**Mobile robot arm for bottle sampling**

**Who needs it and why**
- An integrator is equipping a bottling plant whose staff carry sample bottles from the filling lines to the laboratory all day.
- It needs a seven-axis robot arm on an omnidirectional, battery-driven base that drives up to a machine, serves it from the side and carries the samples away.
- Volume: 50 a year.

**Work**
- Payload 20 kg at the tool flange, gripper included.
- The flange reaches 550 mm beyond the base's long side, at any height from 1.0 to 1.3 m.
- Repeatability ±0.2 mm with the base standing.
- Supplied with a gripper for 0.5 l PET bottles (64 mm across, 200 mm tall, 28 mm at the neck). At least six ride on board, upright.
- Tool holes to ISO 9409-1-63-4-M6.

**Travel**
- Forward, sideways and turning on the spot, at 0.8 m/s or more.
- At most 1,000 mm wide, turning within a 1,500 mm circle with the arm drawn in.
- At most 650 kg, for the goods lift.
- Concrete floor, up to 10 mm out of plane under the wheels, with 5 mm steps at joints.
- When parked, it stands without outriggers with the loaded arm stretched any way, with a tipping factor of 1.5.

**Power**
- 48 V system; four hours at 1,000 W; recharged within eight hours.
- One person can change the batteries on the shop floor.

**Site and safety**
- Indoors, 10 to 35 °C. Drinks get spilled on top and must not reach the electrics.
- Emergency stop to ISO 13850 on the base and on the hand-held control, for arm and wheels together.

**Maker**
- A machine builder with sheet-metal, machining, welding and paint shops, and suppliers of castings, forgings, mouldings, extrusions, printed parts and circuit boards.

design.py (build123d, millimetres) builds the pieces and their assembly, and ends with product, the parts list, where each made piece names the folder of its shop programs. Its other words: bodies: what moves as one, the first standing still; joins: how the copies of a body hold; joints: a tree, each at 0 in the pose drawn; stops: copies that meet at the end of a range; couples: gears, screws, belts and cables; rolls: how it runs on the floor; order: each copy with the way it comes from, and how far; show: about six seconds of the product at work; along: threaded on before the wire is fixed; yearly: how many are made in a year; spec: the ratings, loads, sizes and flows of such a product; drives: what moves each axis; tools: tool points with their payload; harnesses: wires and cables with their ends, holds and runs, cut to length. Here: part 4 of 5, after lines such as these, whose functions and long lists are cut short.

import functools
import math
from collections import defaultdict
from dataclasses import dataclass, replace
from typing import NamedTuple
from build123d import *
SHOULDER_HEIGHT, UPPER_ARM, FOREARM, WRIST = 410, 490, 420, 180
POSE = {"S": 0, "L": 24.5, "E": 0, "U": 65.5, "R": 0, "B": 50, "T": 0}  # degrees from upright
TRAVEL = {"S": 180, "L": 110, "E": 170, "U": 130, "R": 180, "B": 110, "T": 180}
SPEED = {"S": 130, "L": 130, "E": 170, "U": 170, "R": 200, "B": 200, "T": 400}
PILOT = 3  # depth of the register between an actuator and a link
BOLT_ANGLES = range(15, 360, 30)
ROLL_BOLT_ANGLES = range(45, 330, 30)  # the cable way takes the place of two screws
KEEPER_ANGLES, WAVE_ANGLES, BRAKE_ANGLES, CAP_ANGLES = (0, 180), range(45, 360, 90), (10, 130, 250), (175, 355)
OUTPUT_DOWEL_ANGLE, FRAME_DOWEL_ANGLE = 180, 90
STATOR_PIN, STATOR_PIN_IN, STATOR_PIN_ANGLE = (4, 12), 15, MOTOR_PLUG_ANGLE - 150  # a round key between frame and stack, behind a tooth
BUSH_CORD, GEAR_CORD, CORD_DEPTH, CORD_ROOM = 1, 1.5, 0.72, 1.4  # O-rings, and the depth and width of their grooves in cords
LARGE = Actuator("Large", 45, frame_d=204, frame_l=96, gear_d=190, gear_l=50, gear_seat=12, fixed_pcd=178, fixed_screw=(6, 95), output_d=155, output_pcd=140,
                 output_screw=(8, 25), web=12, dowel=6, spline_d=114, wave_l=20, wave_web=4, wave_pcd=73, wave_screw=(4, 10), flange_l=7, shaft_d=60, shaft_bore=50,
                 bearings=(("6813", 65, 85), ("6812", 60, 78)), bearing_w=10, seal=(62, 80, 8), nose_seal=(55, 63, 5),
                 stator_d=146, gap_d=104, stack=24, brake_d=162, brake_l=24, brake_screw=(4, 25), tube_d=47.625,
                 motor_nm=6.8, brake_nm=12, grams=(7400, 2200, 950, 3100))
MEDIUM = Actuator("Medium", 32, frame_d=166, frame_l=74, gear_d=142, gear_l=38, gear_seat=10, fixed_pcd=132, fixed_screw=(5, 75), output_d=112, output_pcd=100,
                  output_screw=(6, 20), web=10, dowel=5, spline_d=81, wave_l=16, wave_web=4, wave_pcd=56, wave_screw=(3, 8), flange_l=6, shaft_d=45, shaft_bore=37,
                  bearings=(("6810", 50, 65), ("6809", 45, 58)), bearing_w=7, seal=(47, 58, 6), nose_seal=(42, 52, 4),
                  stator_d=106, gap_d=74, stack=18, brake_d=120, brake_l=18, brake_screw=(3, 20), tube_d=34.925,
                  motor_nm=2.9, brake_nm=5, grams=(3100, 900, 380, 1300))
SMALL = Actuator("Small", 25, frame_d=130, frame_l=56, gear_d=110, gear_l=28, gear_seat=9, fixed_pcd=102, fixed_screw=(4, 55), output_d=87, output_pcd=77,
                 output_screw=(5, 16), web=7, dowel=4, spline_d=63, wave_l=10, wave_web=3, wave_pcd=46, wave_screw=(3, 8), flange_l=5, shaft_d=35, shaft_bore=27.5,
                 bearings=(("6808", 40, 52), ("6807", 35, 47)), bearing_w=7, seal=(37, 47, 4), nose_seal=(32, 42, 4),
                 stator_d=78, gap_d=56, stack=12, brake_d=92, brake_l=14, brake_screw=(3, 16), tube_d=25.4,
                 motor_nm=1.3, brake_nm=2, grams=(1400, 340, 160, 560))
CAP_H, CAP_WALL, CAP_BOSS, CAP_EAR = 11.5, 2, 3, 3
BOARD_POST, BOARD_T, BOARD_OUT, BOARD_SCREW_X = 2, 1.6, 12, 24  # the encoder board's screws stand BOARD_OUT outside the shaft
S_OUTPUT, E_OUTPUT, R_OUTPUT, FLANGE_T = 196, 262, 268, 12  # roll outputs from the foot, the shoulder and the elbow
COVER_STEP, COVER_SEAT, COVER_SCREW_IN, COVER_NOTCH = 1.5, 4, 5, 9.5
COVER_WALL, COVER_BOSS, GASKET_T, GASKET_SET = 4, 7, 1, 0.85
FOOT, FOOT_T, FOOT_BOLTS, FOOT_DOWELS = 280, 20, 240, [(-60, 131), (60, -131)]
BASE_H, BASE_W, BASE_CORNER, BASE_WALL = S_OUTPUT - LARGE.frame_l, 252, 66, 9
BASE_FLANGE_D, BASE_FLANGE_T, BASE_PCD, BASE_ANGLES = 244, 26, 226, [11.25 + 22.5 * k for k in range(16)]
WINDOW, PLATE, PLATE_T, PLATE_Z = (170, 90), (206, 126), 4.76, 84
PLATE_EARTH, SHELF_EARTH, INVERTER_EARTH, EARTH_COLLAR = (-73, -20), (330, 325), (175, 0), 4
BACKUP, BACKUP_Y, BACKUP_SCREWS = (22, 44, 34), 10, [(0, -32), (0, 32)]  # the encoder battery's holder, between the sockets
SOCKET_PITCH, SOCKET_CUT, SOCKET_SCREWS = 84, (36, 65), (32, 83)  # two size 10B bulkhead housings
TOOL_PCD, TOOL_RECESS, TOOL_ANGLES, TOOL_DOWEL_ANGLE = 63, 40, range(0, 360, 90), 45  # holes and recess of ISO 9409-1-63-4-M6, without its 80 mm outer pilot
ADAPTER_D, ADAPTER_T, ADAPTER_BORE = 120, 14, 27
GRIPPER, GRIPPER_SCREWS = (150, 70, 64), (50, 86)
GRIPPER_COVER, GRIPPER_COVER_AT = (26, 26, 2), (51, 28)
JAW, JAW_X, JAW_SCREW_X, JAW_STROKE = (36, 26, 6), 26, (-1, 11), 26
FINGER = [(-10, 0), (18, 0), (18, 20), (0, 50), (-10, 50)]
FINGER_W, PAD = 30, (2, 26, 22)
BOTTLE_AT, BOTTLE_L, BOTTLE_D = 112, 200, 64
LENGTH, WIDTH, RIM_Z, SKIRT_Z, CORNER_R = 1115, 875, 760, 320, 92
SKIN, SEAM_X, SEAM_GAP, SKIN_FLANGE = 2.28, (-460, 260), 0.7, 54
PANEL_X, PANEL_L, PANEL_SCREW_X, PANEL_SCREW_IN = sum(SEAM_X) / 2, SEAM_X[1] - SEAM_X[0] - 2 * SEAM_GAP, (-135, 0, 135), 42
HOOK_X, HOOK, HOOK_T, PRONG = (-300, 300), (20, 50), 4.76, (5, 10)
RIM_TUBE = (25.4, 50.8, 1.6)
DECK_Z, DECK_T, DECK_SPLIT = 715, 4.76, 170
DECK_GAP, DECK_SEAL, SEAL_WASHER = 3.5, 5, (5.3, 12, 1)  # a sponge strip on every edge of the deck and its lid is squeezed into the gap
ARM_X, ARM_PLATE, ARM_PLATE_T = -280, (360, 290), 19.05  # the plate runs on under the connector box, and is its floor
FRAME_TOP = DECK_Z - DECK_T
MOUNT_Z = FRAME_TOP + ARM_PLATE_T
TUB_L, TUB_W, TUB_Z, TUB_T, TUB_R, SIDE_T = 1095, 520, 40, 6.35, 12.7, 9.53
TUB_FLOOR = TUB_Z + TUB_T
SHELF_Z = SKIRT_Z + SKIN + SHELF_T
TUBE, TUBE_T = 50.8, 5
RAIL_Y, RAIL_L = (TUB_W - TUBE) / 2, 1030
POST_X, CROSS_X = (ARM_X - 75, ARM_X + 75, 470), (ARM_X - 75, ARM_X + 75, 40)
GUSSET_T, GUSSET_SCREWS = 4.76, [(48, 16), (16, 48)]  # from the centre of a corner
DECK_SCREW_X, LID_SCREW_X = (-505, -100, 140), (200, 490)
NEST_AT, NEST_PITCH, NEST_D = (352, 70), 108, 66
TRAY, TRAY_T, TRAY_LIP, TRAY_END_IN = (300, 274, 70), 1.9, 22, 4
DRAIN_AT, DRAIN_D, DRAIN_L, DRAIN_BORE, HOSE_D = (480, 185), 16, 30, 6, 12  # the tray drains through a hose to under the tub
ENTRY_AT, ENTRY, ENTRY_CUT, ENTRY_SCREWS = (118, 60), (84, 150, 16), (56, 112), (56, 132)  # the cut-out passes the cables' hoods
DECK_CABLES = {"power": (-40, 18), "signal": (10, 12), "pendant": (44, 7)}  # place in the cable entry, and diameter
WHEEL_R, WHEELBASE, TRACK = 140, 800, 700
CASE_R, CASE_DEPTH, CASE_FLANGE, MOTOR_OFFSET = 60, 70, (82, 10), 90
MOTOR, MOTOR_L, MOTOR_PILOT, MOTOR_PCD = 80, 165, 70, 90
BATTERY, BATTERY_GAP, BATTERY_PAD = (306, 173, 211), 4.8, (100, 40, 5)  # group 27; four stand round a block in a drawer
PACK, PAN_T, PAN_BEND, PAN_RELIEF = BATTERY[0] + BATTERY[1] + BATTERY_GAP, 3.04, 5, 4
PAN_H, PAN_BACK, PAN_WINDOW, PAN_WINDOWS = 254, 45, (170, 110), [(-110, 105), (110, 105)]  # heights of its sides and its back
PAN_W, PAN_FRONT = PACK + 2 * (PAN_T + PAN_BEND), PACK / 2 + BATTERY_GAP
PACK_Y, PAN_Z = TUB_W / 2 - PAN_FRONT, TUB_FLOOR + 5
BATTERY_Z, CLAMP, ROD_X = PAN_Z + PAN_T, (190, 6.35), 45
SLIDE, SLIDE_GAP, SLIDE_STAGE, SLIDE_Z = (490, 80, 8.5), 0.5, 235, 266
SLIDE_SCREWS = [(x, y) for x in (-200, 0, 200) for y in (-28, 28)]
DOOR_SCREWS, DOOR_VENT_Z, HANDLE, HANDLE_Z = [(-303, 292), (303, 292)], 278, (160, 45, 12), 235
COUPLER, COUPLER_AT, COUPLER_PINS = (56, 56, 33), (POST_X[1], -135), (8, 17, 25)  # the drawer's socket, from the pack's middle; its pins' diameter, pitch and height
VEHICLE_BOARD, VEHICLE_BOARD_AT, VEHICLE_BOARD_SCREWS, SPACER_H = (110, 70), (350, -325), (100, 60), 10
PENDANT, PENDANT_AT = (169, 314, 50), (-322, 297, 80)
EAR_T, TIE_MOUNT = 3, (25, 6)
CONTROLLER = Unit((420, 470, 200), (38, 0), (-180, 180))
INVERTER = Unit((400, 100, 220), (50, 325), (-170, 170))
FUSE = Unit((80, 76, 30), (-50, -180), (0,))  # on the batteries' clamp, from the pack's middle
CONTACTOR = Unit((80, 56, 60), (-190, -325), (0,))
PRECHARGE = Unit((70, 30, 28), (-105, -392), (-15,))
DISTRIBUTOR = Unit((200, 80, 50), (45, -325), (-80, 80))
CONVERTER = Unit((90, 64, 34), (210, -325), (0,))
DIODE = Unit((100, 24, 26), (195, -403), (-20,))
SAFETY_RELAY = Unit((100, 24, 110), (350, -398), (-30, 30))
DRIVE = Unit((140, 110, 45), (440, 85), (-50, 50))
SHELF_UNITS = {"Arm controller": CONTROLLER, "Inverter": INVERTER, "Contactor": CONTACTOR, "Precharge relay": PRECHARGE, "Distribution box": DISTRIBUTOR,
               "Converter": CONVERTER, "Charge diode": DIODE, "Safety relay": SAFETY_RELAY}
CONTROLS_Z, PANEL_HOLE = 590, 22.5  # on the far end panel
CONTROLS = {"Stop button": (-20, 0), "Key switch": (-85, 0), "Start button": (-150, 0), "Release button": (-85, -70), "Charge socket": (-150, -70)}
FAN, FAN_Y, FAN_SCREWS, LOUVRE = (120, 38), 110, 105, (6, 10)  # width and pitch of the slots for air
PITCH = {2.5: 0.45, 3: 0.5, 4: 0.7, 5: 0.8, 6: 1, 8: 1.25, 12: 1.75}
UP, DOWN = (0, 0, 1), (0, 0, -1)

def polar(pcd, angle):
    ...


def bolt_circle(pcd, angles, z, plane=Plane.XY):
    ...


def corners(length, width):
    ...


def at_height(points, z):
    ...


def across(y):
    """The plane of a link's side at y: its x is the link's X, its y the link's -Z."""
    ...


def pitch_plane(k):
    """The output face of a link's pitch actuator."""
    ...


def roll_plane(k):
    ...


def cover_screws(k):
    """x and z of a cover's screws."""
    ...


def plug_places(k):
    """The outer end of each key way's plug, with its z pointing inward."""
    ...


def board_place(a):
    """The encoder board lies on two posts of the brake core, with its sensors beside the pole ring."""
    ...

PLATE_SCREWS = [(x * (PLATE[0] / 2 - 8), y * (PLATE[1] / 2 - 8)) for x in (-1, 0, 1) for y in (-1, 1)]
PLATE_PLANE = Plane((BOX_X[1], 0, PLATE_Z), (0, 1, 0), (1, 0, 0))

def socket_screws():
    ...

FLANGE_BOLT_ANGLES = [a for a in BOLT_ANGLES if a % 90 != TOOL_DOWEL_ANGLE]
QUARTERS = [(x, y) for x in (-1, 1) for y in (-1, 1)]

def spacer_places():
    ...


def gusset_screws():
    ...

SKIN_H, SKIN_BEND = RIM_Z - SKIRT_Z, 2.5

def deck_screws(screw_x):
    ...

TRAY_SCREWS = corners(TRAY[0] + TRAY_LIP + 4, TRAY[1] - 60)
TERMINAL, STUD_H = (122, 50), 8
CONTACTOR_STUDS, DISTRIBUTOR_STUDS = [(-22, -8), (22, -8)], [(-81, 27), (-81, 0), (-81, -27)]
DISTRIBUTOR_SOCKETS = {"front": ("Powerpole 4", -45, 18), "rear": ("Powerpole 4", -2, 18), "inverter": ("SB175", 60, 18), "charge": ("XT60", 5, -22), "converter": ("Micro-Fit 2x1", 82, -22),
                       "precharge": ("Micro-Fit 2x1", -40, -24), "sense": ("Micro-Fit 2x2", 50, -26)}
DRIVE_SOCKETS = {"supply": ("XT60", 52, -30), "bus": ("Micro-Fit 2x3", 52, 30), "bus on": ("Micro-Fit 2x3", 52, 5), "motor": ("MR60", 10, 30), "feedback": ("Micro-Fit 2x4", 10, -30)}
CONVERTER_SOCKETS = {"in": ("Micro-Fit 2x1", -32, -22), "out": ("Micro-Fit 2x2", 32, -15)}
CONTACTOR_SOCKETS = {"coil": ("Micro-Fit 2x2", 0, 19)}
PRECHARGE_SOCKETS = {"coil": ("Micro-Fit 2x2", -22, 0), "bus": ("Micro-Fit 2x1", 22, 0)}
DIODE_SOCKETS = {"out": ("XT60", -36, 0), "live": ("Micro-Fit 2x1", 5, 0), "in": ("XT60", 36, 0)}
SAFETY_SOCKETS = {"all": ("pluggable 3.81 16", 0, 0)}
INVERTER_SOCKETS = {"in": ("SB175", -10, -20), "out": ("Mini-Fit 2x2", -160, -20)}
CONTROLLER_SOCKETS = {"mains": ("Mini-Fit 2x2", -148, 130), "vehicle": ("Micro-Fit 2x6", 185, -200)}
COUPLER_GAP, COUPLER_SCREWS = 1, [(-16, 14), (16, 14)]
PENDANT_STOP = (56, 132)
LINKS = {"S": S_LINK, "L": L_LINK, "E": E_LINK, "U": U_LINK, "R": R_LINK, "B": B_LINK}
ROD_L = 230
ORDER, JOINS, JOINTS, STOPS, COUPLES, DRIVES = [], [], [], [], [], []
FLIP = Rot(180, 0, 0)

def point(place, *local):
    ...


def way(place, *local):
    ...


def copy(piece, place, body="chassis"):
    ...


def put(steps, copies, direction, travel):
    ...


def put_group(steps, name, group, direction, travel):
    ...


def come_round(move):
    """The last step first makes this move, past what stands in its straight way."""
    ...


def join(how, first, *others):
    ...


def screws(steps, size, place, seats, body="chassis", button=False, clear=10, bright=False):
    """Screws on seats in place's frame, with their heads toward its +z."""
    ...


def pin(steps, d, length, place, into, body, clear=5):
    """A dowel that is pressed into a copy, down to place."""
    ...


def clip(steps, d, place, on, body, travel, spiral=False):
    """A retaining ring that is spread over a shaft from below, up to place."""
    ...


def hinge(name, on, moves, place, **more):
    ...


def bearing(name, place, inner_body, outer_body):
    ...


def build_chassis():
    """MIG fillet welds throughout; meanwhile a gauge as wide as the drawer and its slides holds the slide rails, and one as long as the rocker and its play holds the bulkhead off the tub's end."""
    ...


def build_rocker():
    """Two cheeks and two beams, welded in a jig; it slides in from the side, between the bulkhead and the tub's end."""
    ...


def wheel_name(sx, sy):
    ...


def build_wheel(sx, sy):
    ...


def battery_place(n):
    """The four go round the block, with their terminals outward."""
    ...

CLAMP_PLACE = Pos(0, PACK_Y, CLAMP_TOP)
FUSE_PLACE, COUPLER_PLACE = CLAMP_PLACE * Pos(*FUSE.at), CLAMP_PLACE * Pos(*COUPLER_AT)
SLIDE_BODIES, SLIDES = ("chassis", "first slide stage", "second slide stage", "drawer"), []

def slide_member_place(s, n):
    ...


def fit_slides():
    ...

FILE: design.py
def build_drawer():
    """The empty drawer is screwed to its slides while they are drawn out. There the batteries are lowered in one by one, clamped and linked; pushing it home plugs it in."""
    door, middle, top, body = Pos(0, TUB_W / 2, 0) * Rot(0, 0, 180) * Rot(90, 0, 0), Pos(0, PACK_Y, BATTERY_Z), BATTERY[2], SLIDE_BODIES[-1]
    steps = [{"put": [pan := copy("Battery pan", Pos(0, PACK_Y, PAN_Z), body)]}]
    join("weld", pan, put(steps, copy("Battery block", middle, body), UP, 260), front := put(steps, copy("Battery door", door, body), (0, 1, 0), 30))
    join("weld", front, put(steps, copy("Door handle", door * Pos(0, HANDLE_Z, TUB_T), body), (0, 1, 0), 30))
    for s, members in zip((-1, 1), SLIDES):
        members.append(put(steps, copy("Slide inner member", slide_member_place(s, 3), body), (s, 0, 0), 80))
        screws(steps, (6, 10), slide_member_place(s, 3), at_height(SLIDE_SCREWS, SLIDE[2] + PAN_T), body, button=True)
    put(steps, [copy("Battery rod, thread lock", middle * Pos(s * ROD_X, 0, 0.6 + ROD_L), body) for s in (-1, 1)], UP, 20)
    pads = [copy("Battery pad", door * Pos(s * (PACK - BATTERY[1]) / 2, BATTERY_Z + top / 2) * FLIP, body) for s in (-1, 1)]
    join("glue", front, *put(steps, pads, (0, -1, 0), 20))
    for s in (-1, 1):
        pads = [copy("Battery pad", middle * Plane((s * (PAN_W / 2 - PAN_T), y, top - 28), (0, 1, 0), (-s, 0, 0)).location, body) for y, _ in PAN_WINDOWS]
        join("glue", pan, *put(steps, pads, (-s, 0, 0), 20))
    for n in range(4):
        place = battery_place(n)
        padded = [{"put": [battery := copy("Battery", place, body)]}]
        join("glue", battery, put(padded, copy("Battery pad", place * Pos(BATTERY[0] / 2, 0, top / 2) * Rot(0, 90, 0), body), way(place, 1, 0, 0), 20))
        put_group(steps, f"battery {n + 1}", padded, UP, 280)
    put(steps, copy("Battery clamp", middle * Pos(0, 0, top), body), UP, 80)
    put(steps, [copy("Lock nut", CLAMP_PLACE * Pos(s * ROD_X, 0), body) for s in (-1, 1)], UP, 60)
    for name, place, seats in (("Main fuse", FUSE_PLACE, FUSE.screws), ("Battery socket", COUPLER_PLACE, COUPLER_SCREWS)):
        put(steps, copy(name, place, body), UP, 60)
        screws(steps, (5, 8), place, at_height(seats, EAR_T), body, button=True, clear=60)
    put_group(ORDER, "battery drawer", steps, (0, 1, 0), 3 * SLIDE_STAGE)
    first = {}
    for n, seat in enumerate(at_height(DOOR_SCREWS, TUB_T), 1):
        name = f"door screw {n}"
        screws(ORDER, (8, 16), door, [seat], name, clear=180)
        first[name] = 8 * 360
        JOINTS.append({"name": name, "type": "screw", "on": "chassis", "moves": name, "at": point(door, *seat), "axis": [0, 1, 0], "pitch": PITCH[8], "range": [0, first[name]], "comes_out": True})
    for n, (on, moves) in enumerate(zip(SLIDE_BODIES, SLIDE_BODIES[1:])):
        JOINTS.append({"name": moves, "type": "slide", "on": on, "moves": moves, "at": [0, 0, SLIDE_Z], "axis": [0, 1, 0], "range": [0, SLIDE_STAGE], "after": dict(first)})
        STOPS.extend({"joint": moves, "at": at, "between": [SLIDES[0][n + 1], SLIDES[0][n]]} for at in (0, SLIDE_STAGE))
        first[moves] = SLIDE_STAGE


def wheel_drive_place(sx, sy):
    return Pos(sx * DRIVE.at[0], sy * DRIVE.at[1], TUB_FLOOR) * Rot(0, 0, 90 - 90 * sx)


def shelf_place(u):
    return Pos(*u.at, SHELF_Z)


def fit_drain(steps, place, wall):
    """A fitting whose flange lies on place, and its nut behind the wall."""
    put(steps, copy("Drain fitting", place), way(place, *UP), DRAIN_L + 5)
    put(steps, copy("Drain nut", place * Pos(0, 0, -wall) * FLIP), way(place, *DOWN), DRAIN_L + 5)


def build_electrics():
    for q in QUARTERS:
        drive = put(ORDER, copy("Wheel drive", wheel_drive_place(*q)), UP, 300)
        screws(ORDER, (5, 8), wheel_drive_place(*q), at_height(DRIVE.screws, EAR_T), button=True, clear=300)
        if q[1] > 0:  # the bus ends at the right-hand drives
            join("press", drive, put(ORDER, copy("Bus terminator", wheel_drive_place(*q) * Pos(*DRIVE_SOCKETS["bus on"][1:], DRIVE.size[2])), UP, 300))
    for q in QUARTERS:
        build_wheel(*q)
    for name, u in SHELF_UNITS.items():
        put(ORDER, copy(name, shelf_place(u)), *(((0, -1, 0), 680) if u is CONTROLLER else (UP, 40)))
        for s in (-1, 1):
            screws(ORDER, (5, 8), shelf_place(u), [(x, y, EAR_T) for x, y in u.screws if s * y > 0], button=True, clear=u.size[2] + 20)
            if u in (CONTROLLER, INVERTER):
                come_round((0, 300 * (s if u is CONTROLLER else 1), 0))
    put(ORDER, copy("Earth stud", Pos(*SHELF_EARTH, SHELF_Z)), UP, 20)
    put(ORDER, [copy("Board spacer", Pos(x, y, SHELF_Z)) for x, y in spacer_places()], UP, 20)
    put(ORDER, copy("Vehicle board", Pos(*VEHICLE_BOARD_AT, SHELF_Z + SPACER_H)), UP, 20)
    screws(ORDER, (3, 8), Pos(), at_height(spacer_places(), SHELF_Z + SPACER_H + BOARD_T))


def control_place(y, z=0):
    return Plane((LENGTH / 2, y, CONTROLS_Z + z), (0, 1, 0), (1, 0, 0)).location


def screw_deck(screw_x):
    put(ORDER, [copy("Sealing washer", Pos(*p, DECK_Z)) for p in deck_screws(screw_x)], UP, 60)
    screws(ORDER, (5, 12), Pos(), at_height(deck_screws(screw_x), DECK_Z + SEAL_WASHER[2]), button=True)


def build_shell():
    """Both end panels are stitch-welded to the rim's underside (TIG), and stand on the shelf by a gusset in each corner."""
    steps, halves = [], (Rot(0, 0, 0), Rot(0, 0, 180))
    rims = [copy("Rim half", half * Pos(0, 0, RIM_Z - RIM_TUBE[1] / 2)) for half in halves]
    steps.append({"put": rims[:1]})
    join("weld", put(steps, rims[1], (-1, 0, 0), 30), rims[0])
    for half, name, rim in zip(halves, ("Control panel", "End panel"), rims):
        panel = put(steps, copy(name, half * Pos(0, 0, SKIRT_Z)), way(half, 1, 0, 0), 120)
        gussets = [copy("Gusset", half * Pos(LENGTH / 2 - CORNER_R, s * (WIDTH / 2 - CORNER_R), SHELF_Z) * Rot(0, 0, 45 * s - 45)) for s in (-1, 1)]
        join("weld", panel, rim, *put(steps, gussets, DOWN, 30))
    put_group(ORDER, "shell", steps, UP, 460)
    screws(ORDER, (5, 10), Pos(), at_height(gusset_screws(), SHELF_Z + GUSSET_T), button=True)
    for name, at in CONTROLS.items():
        put(ORDER, copy(name, control_place(*at)), (1, 0, 0), 50)
        put(ORDER, copy("Panel nut", control_place(*at) * Pos(0, 0, -SKIN - 5)), (-1, 0, 0), 45)
    put(ORDER, copy("Fan", control_place(FAN_Y) * Pos(0, 0, -SKIN)), (-1, 0, 0), 45)
    come_round((0, 0, 250))
    screws(ORDER, (4, 10), control_place(FAN_Y), at_height(corners(FAN_SCREWS, FAN_SCREWS), 0), button=True)
    deck = [{"put": [copy("Deck", Pos(0, 0, FRAME_TOP))]}]
    join("glue", "Deck-1", *put(deck, [copy("Deck seal", Pos(0, 0, FRAME_TOP)), copy("Arm plate seal", Pos(ARM_X, 0, FRAME_TOP))], UP, 20))
    put_group(ORDER, "deck", deck, UP, 70)
    screw_deck(DECK_SCREW_X)


# Ratio, lasting and peak N m: the lesser of the reducer's and 75% of the geared motor's. The reducers are rated at 2000 rpm; size 32 allows an average of 281 N m at a shorter life.
RATINGS = {LARGE: (120, 523, 1070), MEDIUM: (120, 178, 459), SMALL: (100, 87, 204)}
FAST_RATING = (50, 48, 127)
ACTUATORS = {}


def build_actuator(axis, a, place, output, fixed, moving):
    """One joint drive as a group. place and output are its output face in the frames of the bodies fixed and moving."""
    steps, n, fast, footed = [], a.name, f"{axis} rotor", axis == "S"
    front, back, (ratio, rated, peak) = way(place, *UP), way(place, *DOWN), FAST_RATING if axis == "T" else RATINGS[a]
    steps.append({"put": [housing := copy("Base frame" if footed else f"{n} frame", place, fixed)]})
    key = pin(steps, *STATOR_PIN, place * Pos(*polar(a.pin_pcd, STATOR_PIN_ANGLE), STATOR_PIN_IN - a.frame_l) * FLIP, housing, fixed, a.frame_l)
    seal = put(steps, copy(f"{n} oil seal", place * Pos(0, 0, -a.seal_back), fixed), front, a.rear_bearing + 5)
    journal = [{"put": [spindle := copy(f"{n} shaft", place, fast)]}]
    first = put(journal, bearing(f"{n} front", place * Pos(0, 0, -a.front_bearing - a.bearing_w), fast, fixed), back, a.brake_back)
    put_group(steps, f"{axis} shaft", journal, front, a.brake_back + 15)
    second = put(steps, bearing(f"{n} rear", place * Pos(0, 0, -a.motor_front), fast, fixed), back, a.frame_l)
    clip(steps, a.shaft_d, place * Pos(0, 0, -a.motor_front), spindle, fast, a.frame_l, spiral=True)
    motor = put(steps, [copy(f"{n} stator", place, fixed), copy(f"{n} rotor", place, fast)], back, a.frame_l)
    holder = put(steps, [copy(f"{n} brake", place, fixed), copy(f"{n} brake disc", place, fast)], back, a.brake_l + 20)
    behind = place * FLIP
    screws(steps, a.brake_screw, behind, bolt_circle(a.brake_pcd, [-t for t in BRAKE_ANGLES], a.brake_back - a.brake_screw[0] - 1), fixed)
    board = put(steps, copy("Encoder board", place * board_place(a), fixed), back, 20)
    screws(steps, (2.5, 6), place * board_place(a), [(s * BOARD_SCREW_X, 0, BOARD_T) for s in (-1, 1)], fixed)
    poles = put(steps, copy(f"{n} pole ring", place, fast), back, 20)
    lid = put(steps, copy(f"{n} encoder cap", place * Pos(0, 0, -a.brake_back), fixed), back, 20)
    screws(steps, (3, 8), behind, bolt_circle(a.brake_d - 11, [-t for t in CAP_ANGLES], a.brake_back + CAP_EAR), fixed)
    gear = "Fast" if axis == "T" else n
    reducer = [copy(f"{gear} flexspline", place, fixed), copy(f"{gear} circular spline", output, moving), copy(f"{gear} wave generator", place, fast)]
    sealed = [{"put": reducer}]
    join("press", reducer[0], put(sealed, copy(f"{n} reducer O-ring", place * Pos(0, 0, CORD_DEPTH * GEAR_CORD / 2 - a.gear_l), fixed), back, 10))
    join("press", reducer[1], put(sealed, copy(f"{n} bush O-ring", place * Pos(0, 0, -CORD_DEPTH * BUSH_CORD / 2), moving), front, 10))
    put_group(steps, f"{axis} reducer", sealed, front, a.gear_l + 5)
    screws(steps, a.wave_screw, place, bolt_circle(a.wave_pcd, WAVE_ANGLES, a.wave_web - a.wave_l), fast, button=a is SMALL)
    if footed:
        screws(steps, (6, 50), place, bolt_circle(a.fixed_pcd, BOLT_ANGLES, -a.gear_seat), fixed)
    else:
        screws(steps, (3, 5 * math.ceil((a.gear_l - a.gear_seat + 5) / 5)), place, bolt_circle(a.fixed_pcd, KEEPER_ANGLES, -a.gear_seat), fixed)
    guard = [{"put": [bush := copy(f"{n} guide bush", place, moving)]}]
    join("press", bush, put(guard, copy(f"{n} nose seal", behind, moving), back, 10))
    join("glue", bush, put(guard, copy(f"{n} guard tube", place, moving), back, 20))
    put_group(steps, f"{axis} guard", guard, front, a.brake_back + 20)
    join("press", housing, seal)
    join("press", spindle, first[0], second[0])  # warmed on, each up to its shoulder
    join("glue", motor[0], housing, key)  # the adhesive round the stack fills its notch too
    join("glue", spindle, motor[1], poles)
    hinge(fast, fixed, fast, place)
    COUPLES.append({"follows": fast, "drive": axis, "ratio": ratio, "between": [reducer[2], reducer[1 if fixed != axis else 0]], "unit": True})
    DRIVES.append({"joint": axis, "by": motor, "rated": rated, "peak": peak, "speed": SPEED[axis], "brake": True})
    ACTUATORS[axis] = (a, place, motor[0], holder[0], board, lid)
    return steps


def arm_axis(axis, on, place):
    hinge(axis, on, axis, place, range=[-TRAVEL[axis] - POSE[axis], TRAVEL[axis] - POSE[axis]])


def link_place(centre, toward, side):
    """A link at a pitch centre whose z runs along the arm: its barrel lies toward that way, its ear on that side."""
    return centre * Plane((0, 0, 0), (0, 0, toward), Vector(0, 0, toward).cross(Vector(0, side, 0))).location


FOOT_PLACE = Pos(ARM_X, 0, MOUNT_Z)
SHOULDER = FOOT_PLACE * Rot(0, 0, POSE["S"]) * Pos(0, 0, SHOULDER_HEIGHT)
ELBOW = SHOULDER * Rot(0, POSE["L"], 0) * Rot(0, 0, POSE["E"]) * Pos(0, 0, UPPER_ARM)
WRIST_CENTRE = ELBOW * Rot(0, POSE["U"], 0) * Rot(0, 0, POSE["R"]) * Pos(0, 0, FOREARM)
TOOL = WRIST_CENTRE * Rot(0, POSE["B"], 0) * Rot(0, 0, POSE["T"]) * Pos(0, 0, WRIST)
PAIRS = (("S", "L", "E", SHOULDER, -1), ("E", "U", "R", ELBOW, 1), ("R", "B", "T", WRIST_CENTRE, -1))  # the links at a pitch joint, the next axis, the first link's side
LINK_PLACES = {name: place for first, second, _, centre, side in PAIRS
               for name, place in ((first, link_place(centre, -1, side)), (second, link_place(centre * Rot(0, POSE[second], 0), 1, -side)))}


def frame_dowel(steps, a, place, into, body):
    pin(steps, a.dowel, 2 * a.dowel, place * Pos(*polar(a.fixed_pcd, FRAME_DOWEL_ANGLE), -a.frame_l - a.dowel - 1), into, body)


def output_dowel(steps, a, place, into, body):
    pin(steps, a.dowel, 2 * a.dowel, place * Pos(*polar(a.output_pcd, OUTPUT_DOWEL_ANGLE), a.dowel + 1) * FLIP, into, body)


def roll_output(axis):
    return TOOL * Pos(0, 0, -FLANGE_T) if axis == "T" else LINK_PLACES[axis] * roll_plane(LINKS[axis]).location


def build_arm():
    for x, y in FOOT_DOWELS:
        pin(ORDER, 8, 20, FOOT_PLACE * Pos(x, y, -11), "Arm plate-1", "chassis")
    base, first = put(ORDER, copy("Arm base", FOOT_PLACE), UP, 60), FOOT_PLACE * Pos(0, 0, S_OUTPUT)
    screws(ORDER, (12, 35), FOOT_PLACE, at_height(corners(FOOT_BOLTS, FOOT_BOLTS), FOOT_T - 2))
    frame_dowel(ORDER, LARGE, first, base, "chassis")
    arm_axis("S", "chassis", first)
    put_group(ORDER, "S actuator", build_actuator("S", LARGE, first, roll_output("S"), "chassis", "S"), UP, 60)
    screws(ORDER, (8, 30), FOOT_PLACE, bolt_circle(BASE_PCD, BASE_ANGLES, BASE_H + PILOT + BASE_FLANGE_T - 9))
    for lower, upper, following, centre, _ in PAIRS:
        k, steps = LINKS[lower], []
        roll, ear = roll_output(lower), LINK_PLACES[lower] * pitch_plane(k).location
        steps.append({"put": [casting := copy(f"{lower} link", LINK_PLACES[lower], lower)]})
        output_dowel(steps, k.roll, roll, casting, lower)
        output_dowel(steps, k.pitch, ear, casting, lower)
        put_group(ORDER, f"{lower} link", steps, way(roll, *UP), 30)
        screws(ORDER, k.roll.output_screw, roll, bolt_circle(k.roll.output_pcd, ROLL_BOLT_ANGLES, k.roll.web), lower)
        join("press", casting, *put(ORDER, [copy(f"{k.roll.name} blanking plug", LINK_PLACES[lower] * place, lower) for place in plug_places(k)], way(roll, *UP), 60))

        k, steps = LINKS[upper], []
        pitch, roll = (LINK_PLACES[upper] * plane(k).location for plane in (pitch_plane, roll_plane))
        arm_axis(upper, lower, centre * Rot(-90, 0, 0))
        arm_axis(following, upper, roll)
        steps.append({"put": [casting := copy(f"{upper} link", LINK_PLACES[upper], upper)]})
        for axis, a, place, output, other in ((upper, k.pitch, pitch, ear, lower), (following, k.roll, roll, roll_output(following), following)):
            frame_dowel(steps, a, place, casting, upper)
            put_group(steps, f"{axis} actuator", build_actuator(axis, a, place, output, upper, other), way(place, *UP), 50)
            screws(steps, a.fixed_screw, place, bolt_circle(a.fixed_pcd, BOLT_ANGLES, -a.gear_seat), upper)
        put_group(ORDER, f"{upper} link", steps, way(ear, *DOWN), 200)
        screws(ORDER, k.pitch.output_screw, ear, bolt_circle(k.pitch.output_pcd, BOLT_ANGLES, k.pitch.web), lower)
    steps, last = [], roll_output("T")
    steps.append({"put": [flange := copy("Tool flange", last, "T")]})
    output_dowel(steps, SMALL, last, flange, "T")
    pin(steps, 6, 12, TOOL * Pos(*polar(TOOL_PCD, TOOL_DOWEL_ANGLE), -7), flange, "T")
    put_group(ORDER, "tool flange", steps, way(last, *UP), 20)
    screws(ORDER, SMALL.output_screw, last, bolt_circle(SMALL.output_pcd, FLANGE_BOLT_ANGLES, FLANGE_T - 5.5), "T")


def build_gripper():
    out, seat = way(TOOL, *UP), TOOL * Pos(0, 0, ADAPTER_T)
    put(ORDER, copy("Gripper adapter", TOOL, "T"), out, 20)
    screws(ORDER, (6, 16), TOOL, bolt_circle(TOOL_PCD, TOOL_ANGLES, ADAPTER_T - 7), "T")
    slides = {name: seat * Rot(0, 0, angle) * Pos(JAW_X, 0, GRIPPER[2]) for name, angle in (("grip", 0), ("second jaw", 180))}
    case, jaws = copy("Gripper body", seat, "T"), [copy("Gripper jaw", place, name) for name, place in slides.items()]
    covers = [copy("Gripper cover", seat * Pos(s * GRIPPER_COVER_AT[0], -GRIPPER[1] / 2, GRIPPER_COVER_AT[1]) * Rot(90, 0, 0), "T") for s in (-1, 1)]
    put(ORDER, [case, *jaws, *covers], out, 20)
    screws(ORDER, (6, 16), seat, at_height(corners(*GRIPPER_SCREWS), 6), "T")
    for name, place in slides.items():
        JOINTS.append({"name": name, "type": "slide", "on": "T", "moves": name, "at": point(place, 0, 0, 0), "axis": way(place, 1, 0, 0), "range": [0, JAW_STROKE]})
        root = place * Pos(0, 0, JAW[2])
        steps = [{"put": [finger := copy("Finger", root, name)]}]
        pad = copy("Finger pad", root * Pos(FINGER[0][0], 0, FINGER[-1][1] - PAD[2] / 2 - 1) * Rot(0, -90, 0), name)
        join("glue", put(steps, pad, way(place, -1, 0, 0), 10), finger)
        put_group(ORDER, f"{name} finger", steps, out, 20)
        screws(ORDER, (5, 16), root, [(x, 0, 8) for x in JAW_SCREW_X], name)
    COUPLES.append({"follows": "second jaw", "drive": "grip", "ratio": 1, "between": jaws[::-1], "unit": True})
    DRIVES.append({"joint": "grip", "by": [case, jaws[0]], "rated": 500, "peak": 500, "speed": 80, "brake": True})
    put(ORDER, copy("Bottle", TOOL * Pos(0, 0, BOTTLE_AT), "T"), out, 40)


PLATE_PLACE = FOOT_PLACE * PLATE_PLANE.location
BACKUP_PLACE, ENTRY_PLACE = PLATE_PLACE * Pos(0, BACKUP_Y, PLATE_T), Pos(*ENTRY_AT, DECK_Z)
DRAIN_PLACES = Pos(*DRAIN_AT, FRAME_TOP - TRAY[2] + TRAY_T), Pos(*DRAIN_AT, TUB_Z) * FLIP
PENDANT_PLACE = Pos(*PENDANT_AT[:2], DECK_Z) * Rot(0, 0, PENDANT_AT[2])


def hang_side_panels():
    """Each hooks up into the rim and is screwed under the shelf; behind them, fuses, inverter and controller come out with the arm in place."""
    for name, angle in (("left", 0), ("right", 180)):
        place = Pos(PANEL_X, 0, SKIRT_Z) * Rot(0, 0, angle) * Pos(0, -WIDTH / 2)
        steps = [{"put": [panel := copy("Side panel", place)]}]
        hooks = [copy("Panel hook", place * Plane((x - HOOK_T / 2, SKIN, SKIN_H - RIM_TUBE[1]), (0, 1, 0), (1, 0, 0)).location) for x in HOOK_X]
        join("weld", panel, *put(steps, hooks, way(place, 0, 1, 0), 30))
        put_group(ORDER, f"{name} side panel", steps, DOWN, PRONG[1] + 3)
        come_round(way(place, 0, -70, 0))
        screws(ORDER, (5, 8), place * FLIP, [(x, -PANEL_SCREW_IN, 0) for x in PANEL_SCREW_X], button=True)


def close_up():
    steps, outer = [{"put": [copy("Connector plate", PLATE_PLACE)]}], PLATE_PLACE * Pos(0, 0, PLATE_T)
    put(steps, [copy("Bulkhead socket", outer * Pos(s * SOCKET_PITCH / 2, 0)) for s in (-1, 1)], (1, 0, 0), 20)
    screws(steps, (4, 8), outer, at_height(socket_screws(), 4))
    put(steps, copy("Encoder battery", BACKUP_PLACE), (1, 0, 0), 45)
    screws(steps, (4, 8), BACKUP_PLACE, at_height(BACKUP_SCREWS, 4))
    put(steps, copy("Earth stud", PLATE_PLACE * Pos(*PLATE_EARTH) * FLIP), (-1, 0, 0), 20)
    put_group(ORDER, "connector plate", steps, (1, 0, 0), 45)
    come_round((0, -400, 400))
    screws(ORDER, (4, 12), outer, at_height(PLATE_SCREWS, 0))
    come_round((400, 0, 100))
    put(ORDER, copy("Cable entry", ENTRY_PLACE), UP, 60)
    screws(ORDER, (4, 20), ENTRY_PLACE, at_height(corners(*ENTRY_SCREWS), ENTRY[2]), clear=60)
    come_round((600, 0, 100))
    for name, k in LINKS.items():
        place = LINK_PLACES[name] * across(k.rim).location
        put(ORDER, copy(f"{name} gasket", place, name), way(place, *UP), 50)
        put(ORDER, copy(f"{name} cover", place * Pos(0, 0, GASKET_SET), name), way(place, *UP), 50)
        screws(ORDER, (4, 12), place, at_height(cover_screws(k), GASKET_SET + COVER_SEAT), name)
    steps, under = [{"put": [copy("Deck lid", Pos(0, 0, FRAME_TOP))]}], Pos(*NEST_AT, FRAME_TOP)
    join("glue", "Deck lid-1", put(steps, copy("Lid seal", Pos(0, 0, FRAME_TOP)), UP, 20))
    pan = [{"put": [tray := copy("Bottle tray", under)]}]
    join("weld", tray, *put(pan, [copy("Tray end", under * Rot(0, 0, angle) * Pos(0, TRAY[1] / 2 - TRAY_END_IN) * Rot(90, 0, 0)) for angle in (0, 180)], UP, 80))
    fit_drain(pan, DRAIN_PLACES[0], TRAY_T)
    put_group(steps, "bottle tray", pan, DOWN, 20)
    screws(steps, (4, 6), under * FLIP, at_height(TRAY_SCREWS, TRAY_T))
    put_group(ORDER, "deck lid", steps, UP, 160)
    screw_deck(LID_SCREW_X)
    pendant = put(ORDER, [copy("Teach pendant", PENDANT_PLACE), copy("Pendant stop button", PENDANT_PLACE * Pos(*PENDANT_STOP, PENDANT[2]))], UP, 60)
    join("rests", pendant[0], "Deck-1")


build_chassis()
build_rocker()
FRAME_WELDED = len(ORDER)
fit_slides()
fit_drain(ORDER, DRAIN_PLACES[1], TUB_T)
build_electrics()
build_shell()
build_arm()
build_gripper()
close_up()
build_drawer()
hang_side_panels()

# ================================================================ wiring
# 48 V, 80 A: four LiFePO4 batteries in series (51.2 V) > 100 A fuse, on the drawer beside the plus pole > the drawer's connector, which parts as the drawer is pulled > contactor >
#     distribution box > four wheel drives (18 A each, fused 25 A, 60 A peak) or the inverter (56 A at 44 V, fused 70 A); the platform travels at full power only while the arm rests.
# 48 V, unswitched: 25 A fuse on the drawer > the distribution box's middle stud > converter (2 A, fused 4 A) and precharge relay, which charges the drives' capacitors through
#     15 ohm (3.5 A, fused 5 A) for two seconds before the contactor closes. The charging socket (15 A, fused 20 A) feeds this rail through a diode, and is dead without a charger.
#     The charger has a LiFePO4 profile that ends at 56.8 V, short of the batteries' own cut-out, so that a full pack still takes the wheels' braking current.
# 24 V, 4 A: the converter sleeps on 0.2 mA until REMOTE is grounded: by key switch and start button, after which the vehicle board holds it through the key, or by a live charger.
#     The board measures the 48 V bus; after ten seconds under 48 V, before a battery's BMS opens, it stops the robot and lets go after two minutes.
#     Each press of the start button gives two more, to free the brakes.
#     Converter > vehicle board (fused 3.5 A) > fan (0.2 A); > key switch > coils of contactor and precharge relay (0.2 A), which the board closes only if the mirror contact
#     shows that the contactor has opened; > safety relay (0.2 A); > release button, while it is held > the four wheel brakes (0.5 A each), so that the platform can be pushed.
# Stop, category 1: both channels run safety relay > stop button > controller's terminals > pendant's stop button > safety relay. Its instant contacts stop the arm, and its
#     RUN output has the board brake the wheels; a second later its delayed contacts open both channels of the wheel drives' safe torque off, and all brakes are shut.
#     Only the start button resets it. Controller and pendant stay on, and the pendant frees the arm's brakes one at a time.
#     The charger's plug opens the first channel of safe torque off, so that the platform cannot drive away.
# 200 V three-phase, 6.4 A: inverter > arm controller > power cable > arm harness > motors S, L (6.2 A), E, U (3.5 A), R, B, T (1.6 A).
# Earth: inverter > the chassis's stud; inverter > arm controller > power cable > each motor, and by its screen > the arm base's stud.
# 24 V, 6 A from the arm controller > power cable > seven brakes (0.5 A each); > signal cable > gripper (1.5 A); > teach pendant (0.5 A).
# 5 V, 1 A from the arm controller > signal cable > seven encoder boards. Each RS-485 pair in the arm is two 50 ohm micro-coaxes; their screens end on the socket's shell.
# 3.6 V, 0.06 mA: encoder battery in the arm base > the encoder boards, which count on while the arm is off or unplugged; they are set at the joints' zero marks.
# Each wheel motor has a phase lead and a feedback lead (encoder, brake) to its drive. CAN, 500 kbit/s: 120 ohm plug > front drives > vehicle board, with a stub to the
#     arm controller > rear drives > 120 ohm plug.
HARNESSES, FREE = [], "free length"
CUT_LENGTHS = {
    "Battery link 1": [155], "Battery link 2": [155], "Battery link 3": [155], "Battery plus": [110], "Battery minus": [160], "Fused plus": [82], "Unswitched plus": [85],
    "Main supply": [111, 180, 160, 170, 175], "Switched plus": [116], "Front drive supply": [245, 155, 490, 145, 160], "Front drive bus": [620, 155, 435, 165, 150, 175],
    "Rear drive supply": [490, 380, 220, 165], "Rear drive bus": [115, 330, 170, 180, 260], "Wheel 1 motor": [110], "Wheel 1 feedback": [115], "Wheel 2 motor": [110],
    "Wheel 2 feedback": [115], "Wheel 3 motor": [110], "Wheel 3 feedback": [115], "Wheel 4 motor": [110], "Wheel 4 feedback": [115], "Converter supply": [70],
    "Board supply": [90, 135, 75, 155], "Contactor coil": [145, 280, 185, 200], "Precharge": [130], "Inverter supply": [395, 395], "Controller mains": [230], "Chassis earth": [290],
    "Controls": [305, 195, 135, 220, 320], "Stop circuit": [275, 245, 265, 140, 140, 265], "Charge link": [165], "Charging": [350, 140], "Drain hose": [600],
    "S motor tail": [135, 160], "S encoder tail": [170], "E motor tail": [50, 75], "E encoder tail": [75], "T motor tail": [45, 60], "T encoder tail": [60],
    "Arm power cable": [720, 180], "Arm signal cable": [605, 160], "Arm base earth": [60], "Pendant cable": [475, 7820],
    "Arm": [180, 180, 370, 85, 100, 405, 80, 120, 190, 355, 44, 39, 350, 80, 110, 180, 295, 115, 125, 125, 255, 45, 70, 130, 186, 33, 29, 150],
}


def harness(name, after, ends, runs, holds=None, **conductors):
    lengths = iter(CUT_LENGTHS.get(name, ()))
    runs = [run if isinstance(run, dict) else {"via": run} for run in runs]
    runs = [{**run, "via": [next(lengths, 0) if item is FREE else item for item in run["via"]]} for run in runs]
    HARNESSES.append({"name": name, "after": after, "ends": ends, "holds": holds or {}, "runs": runs, **conductors})


def lead(name, after, a, b, *points, cover=None, **conductors):
    harness(name, after, {"a": a, "b": b}, [{"via": ["a", FREE, *map(list, points), "b"], **({"cover": cover} if cover else {})}], **conductors)


def end(on, by, place, at, out=UP, row=(1, 0, 0), **more):
    return {"on": on, "by": by, "at": point(place, *at), "out": way(place, *out), "row": way(place, *row), **more}


def plug(on, u, socket, place=None):
    by, x, y = socket
    return end(on, by, place or shelf_place(u), (x, y, u.size[2]), keyed="by reach and label")


def lug(on, place, stud, z, out):
    return {"on": on, "by": "ring M8", "at": point(place, *stud, z + STUD_H), "out": list(out), "row": list(UP)}


def wires(a, b, *conductors, first=(1, 1)):
    """conductors: net, size and colour, amps; on pins that count up from first."""
    return [[net, f"{a}.{n + first[0]}", f"{b}.{n + first[1]}", size, amps] for n, (net, size, amps) in enumerate(conductors)]


def pair(size, amps, plus="+48V"):
    return (plus, f"{size} red", amps), ("GND", f"{size} black", amps)


def frame_tie(on, at, side, heading, d):
    """A bundle of diameter d, tied to a mount on a face of the chassis that looks toward side."""
    place = Plane(at, heading, side).location
    ORDER.insert(FRAME_WELDED, {"put": [mount := copy("Tie mount", place)], "from": list(side), "travel": 60})
    join("glue", mount, on)
    return {"tie": mount, "at": point(place, 0, 0, TIE_MOUNT[1] + d / 2 + 0.3), "along": list(heading)}


def post_tie(n, side, z, heading, d):
    return frame_tie(("Post-1", "Plug post-1", "Post-2")[n], Vector(POST_X[n], -RAIL_Y, z) + Vector(side) * TUBE / 2, side, heading, d)

def wire_platform():
    heavy, box, last = "35 mm2 flex", "Distribution box-1", "Vehicle board-1"

    def pole(n, side, *out):
        return lug(f"Battery-{n + 1}", battery_place(n), (side * TERMINAL[0], -TERMINAL[1]), BATTERY[2], way(battery_place(n), *out))

    def stud(on, u, places, n, out):
        return lug(on, shelf_place(u), places[n], u.size[2], out)

    def board(ref):
        return {"board": last, "ref": ref, "keyed": "by reach and label"}

    def outlet(name):
        return plug(box, DISTRIBUTOR, DISTRIBUTOR_SOCKETS[name])

    def fuse(y):
        return end("Main fuse-1", "ferrule", FUSE_PLACE, (-FUSE.size[0] / 2, y, 13), west, north)

    def socket(n):
        return end("Battery socket-1", "ferrule", COUPLER_PLACE, (COUPLER[0] / 2, n * COUPLER_PINS[1], 13), east, north)

    east, west, north, south = (1, 0, 0), (-1, 0, 0), (0, 1, 0), (0, -1, 0)
    for n, net in enumerate(("+36V", "+24V_CELLS", "+12V")):
        lead(f"Battery link {n + 1}", "Battery clamp-1", pole(n, 1, *east), pole(n + 1, -1, *north), wires=wires("a", "b", (net, f"{heavy} red", 80)))
    fused, standby, minus = ("FUSED_48V", f"{heavy} red", 80), ("STANDBY_48V", "6 mm2 flex orange", 15), ("GND", f"{heavy} black", 80)
    lead("Battery plus", "Battery socket-1", pole(0, -1, *east), fuse(-25), wires=wires("a", "b", ("BATTERY", f"{heavy} red", 80)))
    lead("Battery minus", "Battery socket-1", pole(3, 1, *north), socket(1), (-130, -60, 292), wires=wires("a", "b", minus))
    lead("Fused plus", "Battery socket-1", fuse(10), socket(-1), wires=wires("a", "b", fused))
    lead("Unswitched plus", "Battery socket-1", fuse(27), socket(0), wires=wires("a", "b", standby))
    harness("Main supply", last, {"a": end("Battery plug-1", "ferrule", COUPLER_PLACE, (-COUPLER[0] / 2, -52, 100), west, DOWN, pitch=COUPLER_PINS[1]),
                                  "plus": stud("Contactor-1", CONTACTOR, CONTACTOR_STUDS, 0, west), "minus": stud(box, DISTRIBUTOR, DISTRIBUTOR_STUDS, 0, west),
                                  "standby": stud(box, DISTRIBUTOR, DISTRIBUTOR_STUDS, 1, west)},
            [{"via": ["a", FREE, "t1"], "cover": "braid"}, ["t1", FREE, [-305, -315, 390], "plus"], ["t1", FREE, [-285, -290, 372], "t2", FREE, "minus"], ["t2", FREE, "standby"]],
            {"t1": post_tie(0, east, 374, south, 19), "t2": post_tie(1, south, 374, east, 14)},
            wires=wires("a", "plus", fused) + wires("a", "standby", standby, first=(2, 1)) + wires("a", "minus", minus, first=(3, 1)))
    lead("Switched plus", last, stud("Contactor-1", CONTACTOR, CONTACTOR_STUDS, 1, east), stud(box, DISTRIBUTOR, DISTRIBUTOR_STUDS, 2, west), wires=wires("a", "b", ("+48V", f"{heavy} red", 80)))

    bus = [(net, f"AWG24 {c}", amps) for net, c, amps in (("CAN_H", "yellow", 0.05), ("CAN_L", "green", 0.05), ("GND", "black", 1), ("STO_A", "orange", 0.05), ("STO_B", "violet", 0.05), ("RELEASE", "red", 1))]
    for side, sx, ref, to_ties in (("front", -1, "J4", [[250, -262, 360], [-120, -262, 355]]), ("rear", 1, "J5", [])):
        drives = [(f"Wheel drive-{QUARTERS.index((sx, sy)) + 1}", wheel_drive_place(sx, sy)) for sy in (-1, 1)]
        for name, source, x, y, z, d in (("supply", outlet(side), 450, 20, 440, 12), ("bus", board(ref), 440, -20, 400, 4)):
            ties = {"t1": post_tie(1, south, z, west, d), "t2": post_tie(0, south, z, west, d)} if sx < 0 else {"t1": post_tie(2, west, z, north, d)}
            sockets = {"left": (0, name), **({"on": (0, "bus on")} if name == "bus" else {}), "right": (1, name)}
            ends = {"a": source, **{key: plug(drives[n][0], DRIVE, DRIVE_SOCKETS[which], drives[n][1]) for key, (n, which) in sockets.items()}}
            trunk = ["a", FREE, *(to_ties if name == "bus" else []), *[item for tie in ties for item in (tie, FREE)], [sx * x, -130, z - 30], [sx * 480, y - 20, SHELF_Z], "y"]
            harness(f"{side.title()} drive {name}", last, ends, [{"via": via, "cover": "twisted" if name == "bus" else "braid"} for via in (trunk, *(["y", FREE, key] for key in sockets))],
                    {**ties, "y": frame_tie("Tub-1", (sx * (TUB_L / 2 - TUB_T), y, 230 + 20 * sx), (-sx, 0, 0), DOWN, d)},
                    wires=wires("a", "left", *bus) + wires("on", "right", *bus) if name == "bus" else
                    wires("a", "left", *pair("AWG12 silicone", 18)) + wires("a", "right", *pair("AWG12 silicone", 18), first=(3, 1)))
    for n, (sx, sy) in enumerate(QUARTERS, 1):
        for name, conductors, pitch in (("motor", [(p, f"AWG12 silicone {c}", 19) for p, c in zip("UVW", ("red", "white", "blue"))], 4),
                                        ("feedback", [(p, f"AWG24 {c}", 0.5) for p, c in zip(("+5V", "GND", "DATA_A", "DATA_B", "BRAKE+", "BRAKE-"), ("red", "black", "blue", "white", "yellow", "brown"))], 1.6)):
            b = plug(f"Wheel drive-{n}", DRIVE, DRIVE_SOCKETS[name], wheel_drive_place(sx, sy))
            a = end(f"Wheel motor-{n}", "lead", Pos(), (sx * WHEELBASE / 2, b["at"][1] + sy * 15, WHEEL_R + MOTOR_OFFSET - MOTOR / 2), DOWN, north, pitch=pitch)
            lead(f"Wheel {n} {name}", f"@{wheel_name(sx, sy)}", a, b, cover="sleeve", wires=wires("a", "b", *conductors))

    lead("Converter supply", last, outlet("converter"), plug("Converter-1", CONVERTER, CONVERTER_SOCKETS["in"]), wires=wires("a", "b", *pair("AWG20", 2, "STANDBY_48V")))
    harness("Board supply", last, {"a": board("J1"), "b": plug("Converter-1", CONVERTER, CONVERTER_SOCKETS["out"]), "charger": plug("Charge diode-1", DIODE, DIODE_SOCKETS["live"]), "sense": outlet("sense")},
            [{"via": via, "cover": "ties"} for via in (["a", FREE, "b"], ["a", FREE, [270, -362, 385], "t"], ["t", FREE, "charger"], ["t", FREE, [125, -358, 410], "sense"])],
            {"t": {"by": "tape", "on": "Converter-1", "at": [215, -345, SHELF_Z + CONVERTER.size[2] + 2.5], "along": list(west)}},
            wires=wires("a", "b", *pair("AWG20", 2.7, "+24V"), ("REMOTE", "AWG22 white", 0.01)) + wires("a", "charger", ("REMOTE", "AWG22 white", 0.01), ("GND", "AWG22 black", 0.01), first=(4, 1))
            + wires("a", "sense", ("+48V", "AWG22 orange", 0.01), first=(8, 1)))
    harness("Contactor coil", last, {"a": board("J2"), "b": plug("Contactor-1", CONTACTOR, CONTACTOR_SOCKETS["coil"]), "relay": plug("Precharge relay-1", PRECHARGE, PRECHARGE_SOCKETS["coil"])},
            [["a", FREE, "t1", FREE, "t2", FREE, [-160, -290, 415], "b"], ["t2", FREE, [-125, -300, 345], [-130, -360, 385], "relay"]],
            {f"t{n}": {"by": "tape", "on": "Shelf-1", "at": [x, -260, SHELF_Z + 3], "along": list(west)} for n, x in ((1, 200), (2, -70))},
            wires=wires("a", "b", *[(net, f"AWG22 {c}", 0.15) for net, c in (("COIL+", "red"), ("COIL-", "blue"), ("+24V_F", "orange"), ("MIRROR", "white"))])
            + wires("a", "relay", ("COIL+", "AWG22 red", 0.05), ("RELAY-", "AWG22 violet", 0.05), first=(5, 1)))
    lead("Precharge", last, outlet("precharge"), plug("Precharge relay-1", PRECHARGE, PRECHARGE_SOCKETS["bus"]), wires=wires("a", "b", ("STANDBY_48V", "AWG18 orange", 3.5), ("+48V", "AWG18 red", 3.5)))
    harness("Inverter supply", last, {"a": outlet("inverter"), "b": plug("Inverter-1", INVERTER, INVERTER_SOCKETS["in"])}, [["a", FREE, [80, -260, 580], "t", FREE, [40, 200, 630], "b"]],
            {"t": frame_tie("Cross rail-3", (CROSS_X[2], -60, FRAME_TOP - TUBE), DOWN, north, 18)}, wires=wires("a", "b", *pair("25 mm2 flex", 56)))
    lead("Controller mains", last, plug("Inverter-1", INVERTER, INVERTER_SOCKETS["out"]), plug("Arm controller-1", CONTROLLER, CONTROLLER_SOCKETS["mains"]), cover="sleeve",
         wires=wires("a", "b", *[(net, f"AWG16 600 V {c}", amps) for net, c, amps in (("L1", "brown", 6.4), ("L2", "black", 6.4), ("L3", "grey", 6.4), ("PE", "green-yellow", 0))]))
    lead("Chassis earth", last, stud("Inverter-1", INVERTER, [INVERTER_EARTH], 0, east), end("Earth stud-1", "ring M4", Pos(*SHELF_EARTH, SHELF_Z), (0, 0, EARTH_COLLAR), west, UP),
         wires=wires("a", "b", ("PE", "2.5 mm2 flex green-yellow", 0)))

    def panel(name, y=0):
        return end(f"{name}-1", "screw", control_place(*CONTROLS[name]), (0, y, -40), DOWN, pitch=4.5)

    def control_wires(*table):
        return [[net, a, b, f"AWG22 {colour}", amps] for net, a, b, colour, amps in table]

    ends = {"key": panel("Key switch"), "start": panel("Start button", 4), "release": panel("Release button"),
            "fan": end("Fan-1", "lead", control_place(FAN_Y), (-FAN[0] / 2, -40, -SKIN - 30), (-1, 0, 0), (0, 1, 0), pitch=2)}
    harness("Controls", "Fan-1", {"a": board("J3"), **ends}, [{"via": via, "cover": "spiral"} for via in (["a", FREE, "t"], *(["t", FREE, key] for key in ends))], {"t": post_tie(2, west, 600, north, 7)},
            wires=control_wires(("+24V_F", "a.1", "key.1", "red", 0.2), ("COIL+", "a.2", "key.2", "orange", 0.2), ("REMOTE", "a.3", "key.3", "white", 0.01), ("KEYED", "a.4", "key.4", "grey", 0.01),
                                ("KEYED", "a.5", "start.1", "grey", 0.01), ("GND", "a.6", "start.2", "black", 0.01), ("+24V_F", "a.7", "release.1", "red", 2), ("RELEASE", "a.8", "release.2", "yellow", 2),
                                ("+24V_F", "a.9", "fan.1", "red", 0.2), ("GND", "a.10", "fan.2", "black", 0.2)))
    ends = {"stop": panel("Stop button"), "reset": panel("Start button", -4), "charger": panel("Charge socket", 5), "arm": plug("Arm controller-1", CONTROLLER, CONTROLLER_SOCKETS["vehicle"])}
    chain = [(f"STOP_{channel}{n}", a, b, colour, 0.05) for channel, colour, k in (("A", "white", 0), ("B", "grey", 2))
             for n, (a, b) in enumerate(((f"relay.{3 + k}", f"stop.{1 + k}"), (f"stop.{2 + k}", f"arm.{4 + k}"), (f"arm.{5 + k}", f"relay.{4 + k}")), 1)]
    harness("Stop circuit", "Fan-1", {"a": board("J6"), "relay": plug("Safety relay-1", SAFETY_RELAY, SAFETY_SOCKETS["all"]), **ends},
            [{"via": via, "cover": "spiral"} for via in (["a", FREE, "t"], ["relay", FREE, "t"], *(["t", FREE, key] for key in ends))], {"t": post_tie(2, west, 555, north, 9)},
            wires=control_wires(("+24V_F", "a.4", "relay.1", "red", 0.2), ("GND", "a.5", "relay.2", "black", 0.2), *chain, ("+24V_F", "a.6", "reset.1", "red", 0.05), ("RESET", "reset.2", "relay.7", "blue", 0.05),
                                *[(f"ARM_STOP_{n}", f"relay.{7 + n}", f"arm.{7 + n}", "brown", 0.05) for n in range(1, 5)], ("RUN", "relay.12", "a.7", "green", 0.01),
                                ("+24V_F", "a.8", "charger.1", "red", 0.1), ("UNPLUGGED", "charger.2", "relay.13", "yellow", 0.1), ("STO_A", "relay.14", "a.9", "orange", 0.1),
                                ("+24V_F", "a.10", "relay.15", "red", 0.1), ("STO_B", "relay.16", "a.11", "violet", 0.1)),
            cables=[{"kind": "3x0.25 screened cable", "d": 4.5, "from": "a", "to": "arm",
                     "cores": [[net, str(n), str(n), colour, 0.05] for n, (net, colour) in enumerate((("CAN_H", "yellow"), ("CAN_L", "green"), ("GND", "black")), 1)]}])
    lead("Charge link", last, plug("Charge diode-1", DIODE, DIODE_SOCKETS["out"]), outlet("charge"), wires=wires("a", "b", *pair("AWG12 silicone", 15, "STANDBY_48V")))
    harness("Charging", "Fan-1", {"a": plug("Charge diode-1", DIODE, DIODE_SOCKETS["in"]), "b": panel("Charge socket", -4)}, [["a", FREE, [290, -360, 470], "t", FREE, "b"]],
            {"t": post_tie(2, west, 490, north, 9)}, wires=wires("a", "b", *pair("AWG12 silicone", 15, "CHARGE")))
    top, bottom = (end(f"Drain fitting-{n}", "fitting", place, (0, 0, -DRAIN_L), DOWN) for n, place in zip((2, 1), DRAIN_PLACES))
    lead("Drain hose", "Fan-1", top, bottom, (DRAIN_AT[0] + 25, DRAIN_AT[1] - 60, 400), cables=[{"kind": "PU hose", "d": HOSE_D, "from": "a", "to": "b"}])


PHASES = {LARGE: ("AWG18", 6.2), MEDIUM: ("AWG20", 3.5), SMALL: ("AWG24", 1.6)}
# No hand reaches the sockets of these actuators in the arm: they take short tails on the bench, which end in plug pairs behind the connector plate or under a cover.
# Body, frame, place of a pair, and its angle to the way of the harness:
TAILS = {"S": ("chassis", FOOT_PLACE * Plane((0, 0, 0), (-1, 0, 0), (0, 1, 0)).location, (-135, 48, 50), 180),
         "E": ("L", LINK_PLACES["L"], (132, 72, 28), 40), "T": ("B", LINK_PLACES["B"], (78, 57, 24), 70)}


def ptfe(a, b, nets, first=(1, 1)):
    return wires(a, b, *[(net, f"{size} PTFE {colour}", amps) for net, size, colour, amps in nets], first=first)


MICRO_COAX = 0.81  # as thin as the wires beside it, so that it too bears a half turn each way within the shortest guard tube


def entry_hold(cable):
    return {"by": "Cable entry-1", "at": point(ENTRY_PLACE, 0, DECK_CABLES[cable][0], ENTRY[2] / 2 - 1), "along": list(UP), "after": "Cable entry-1"}
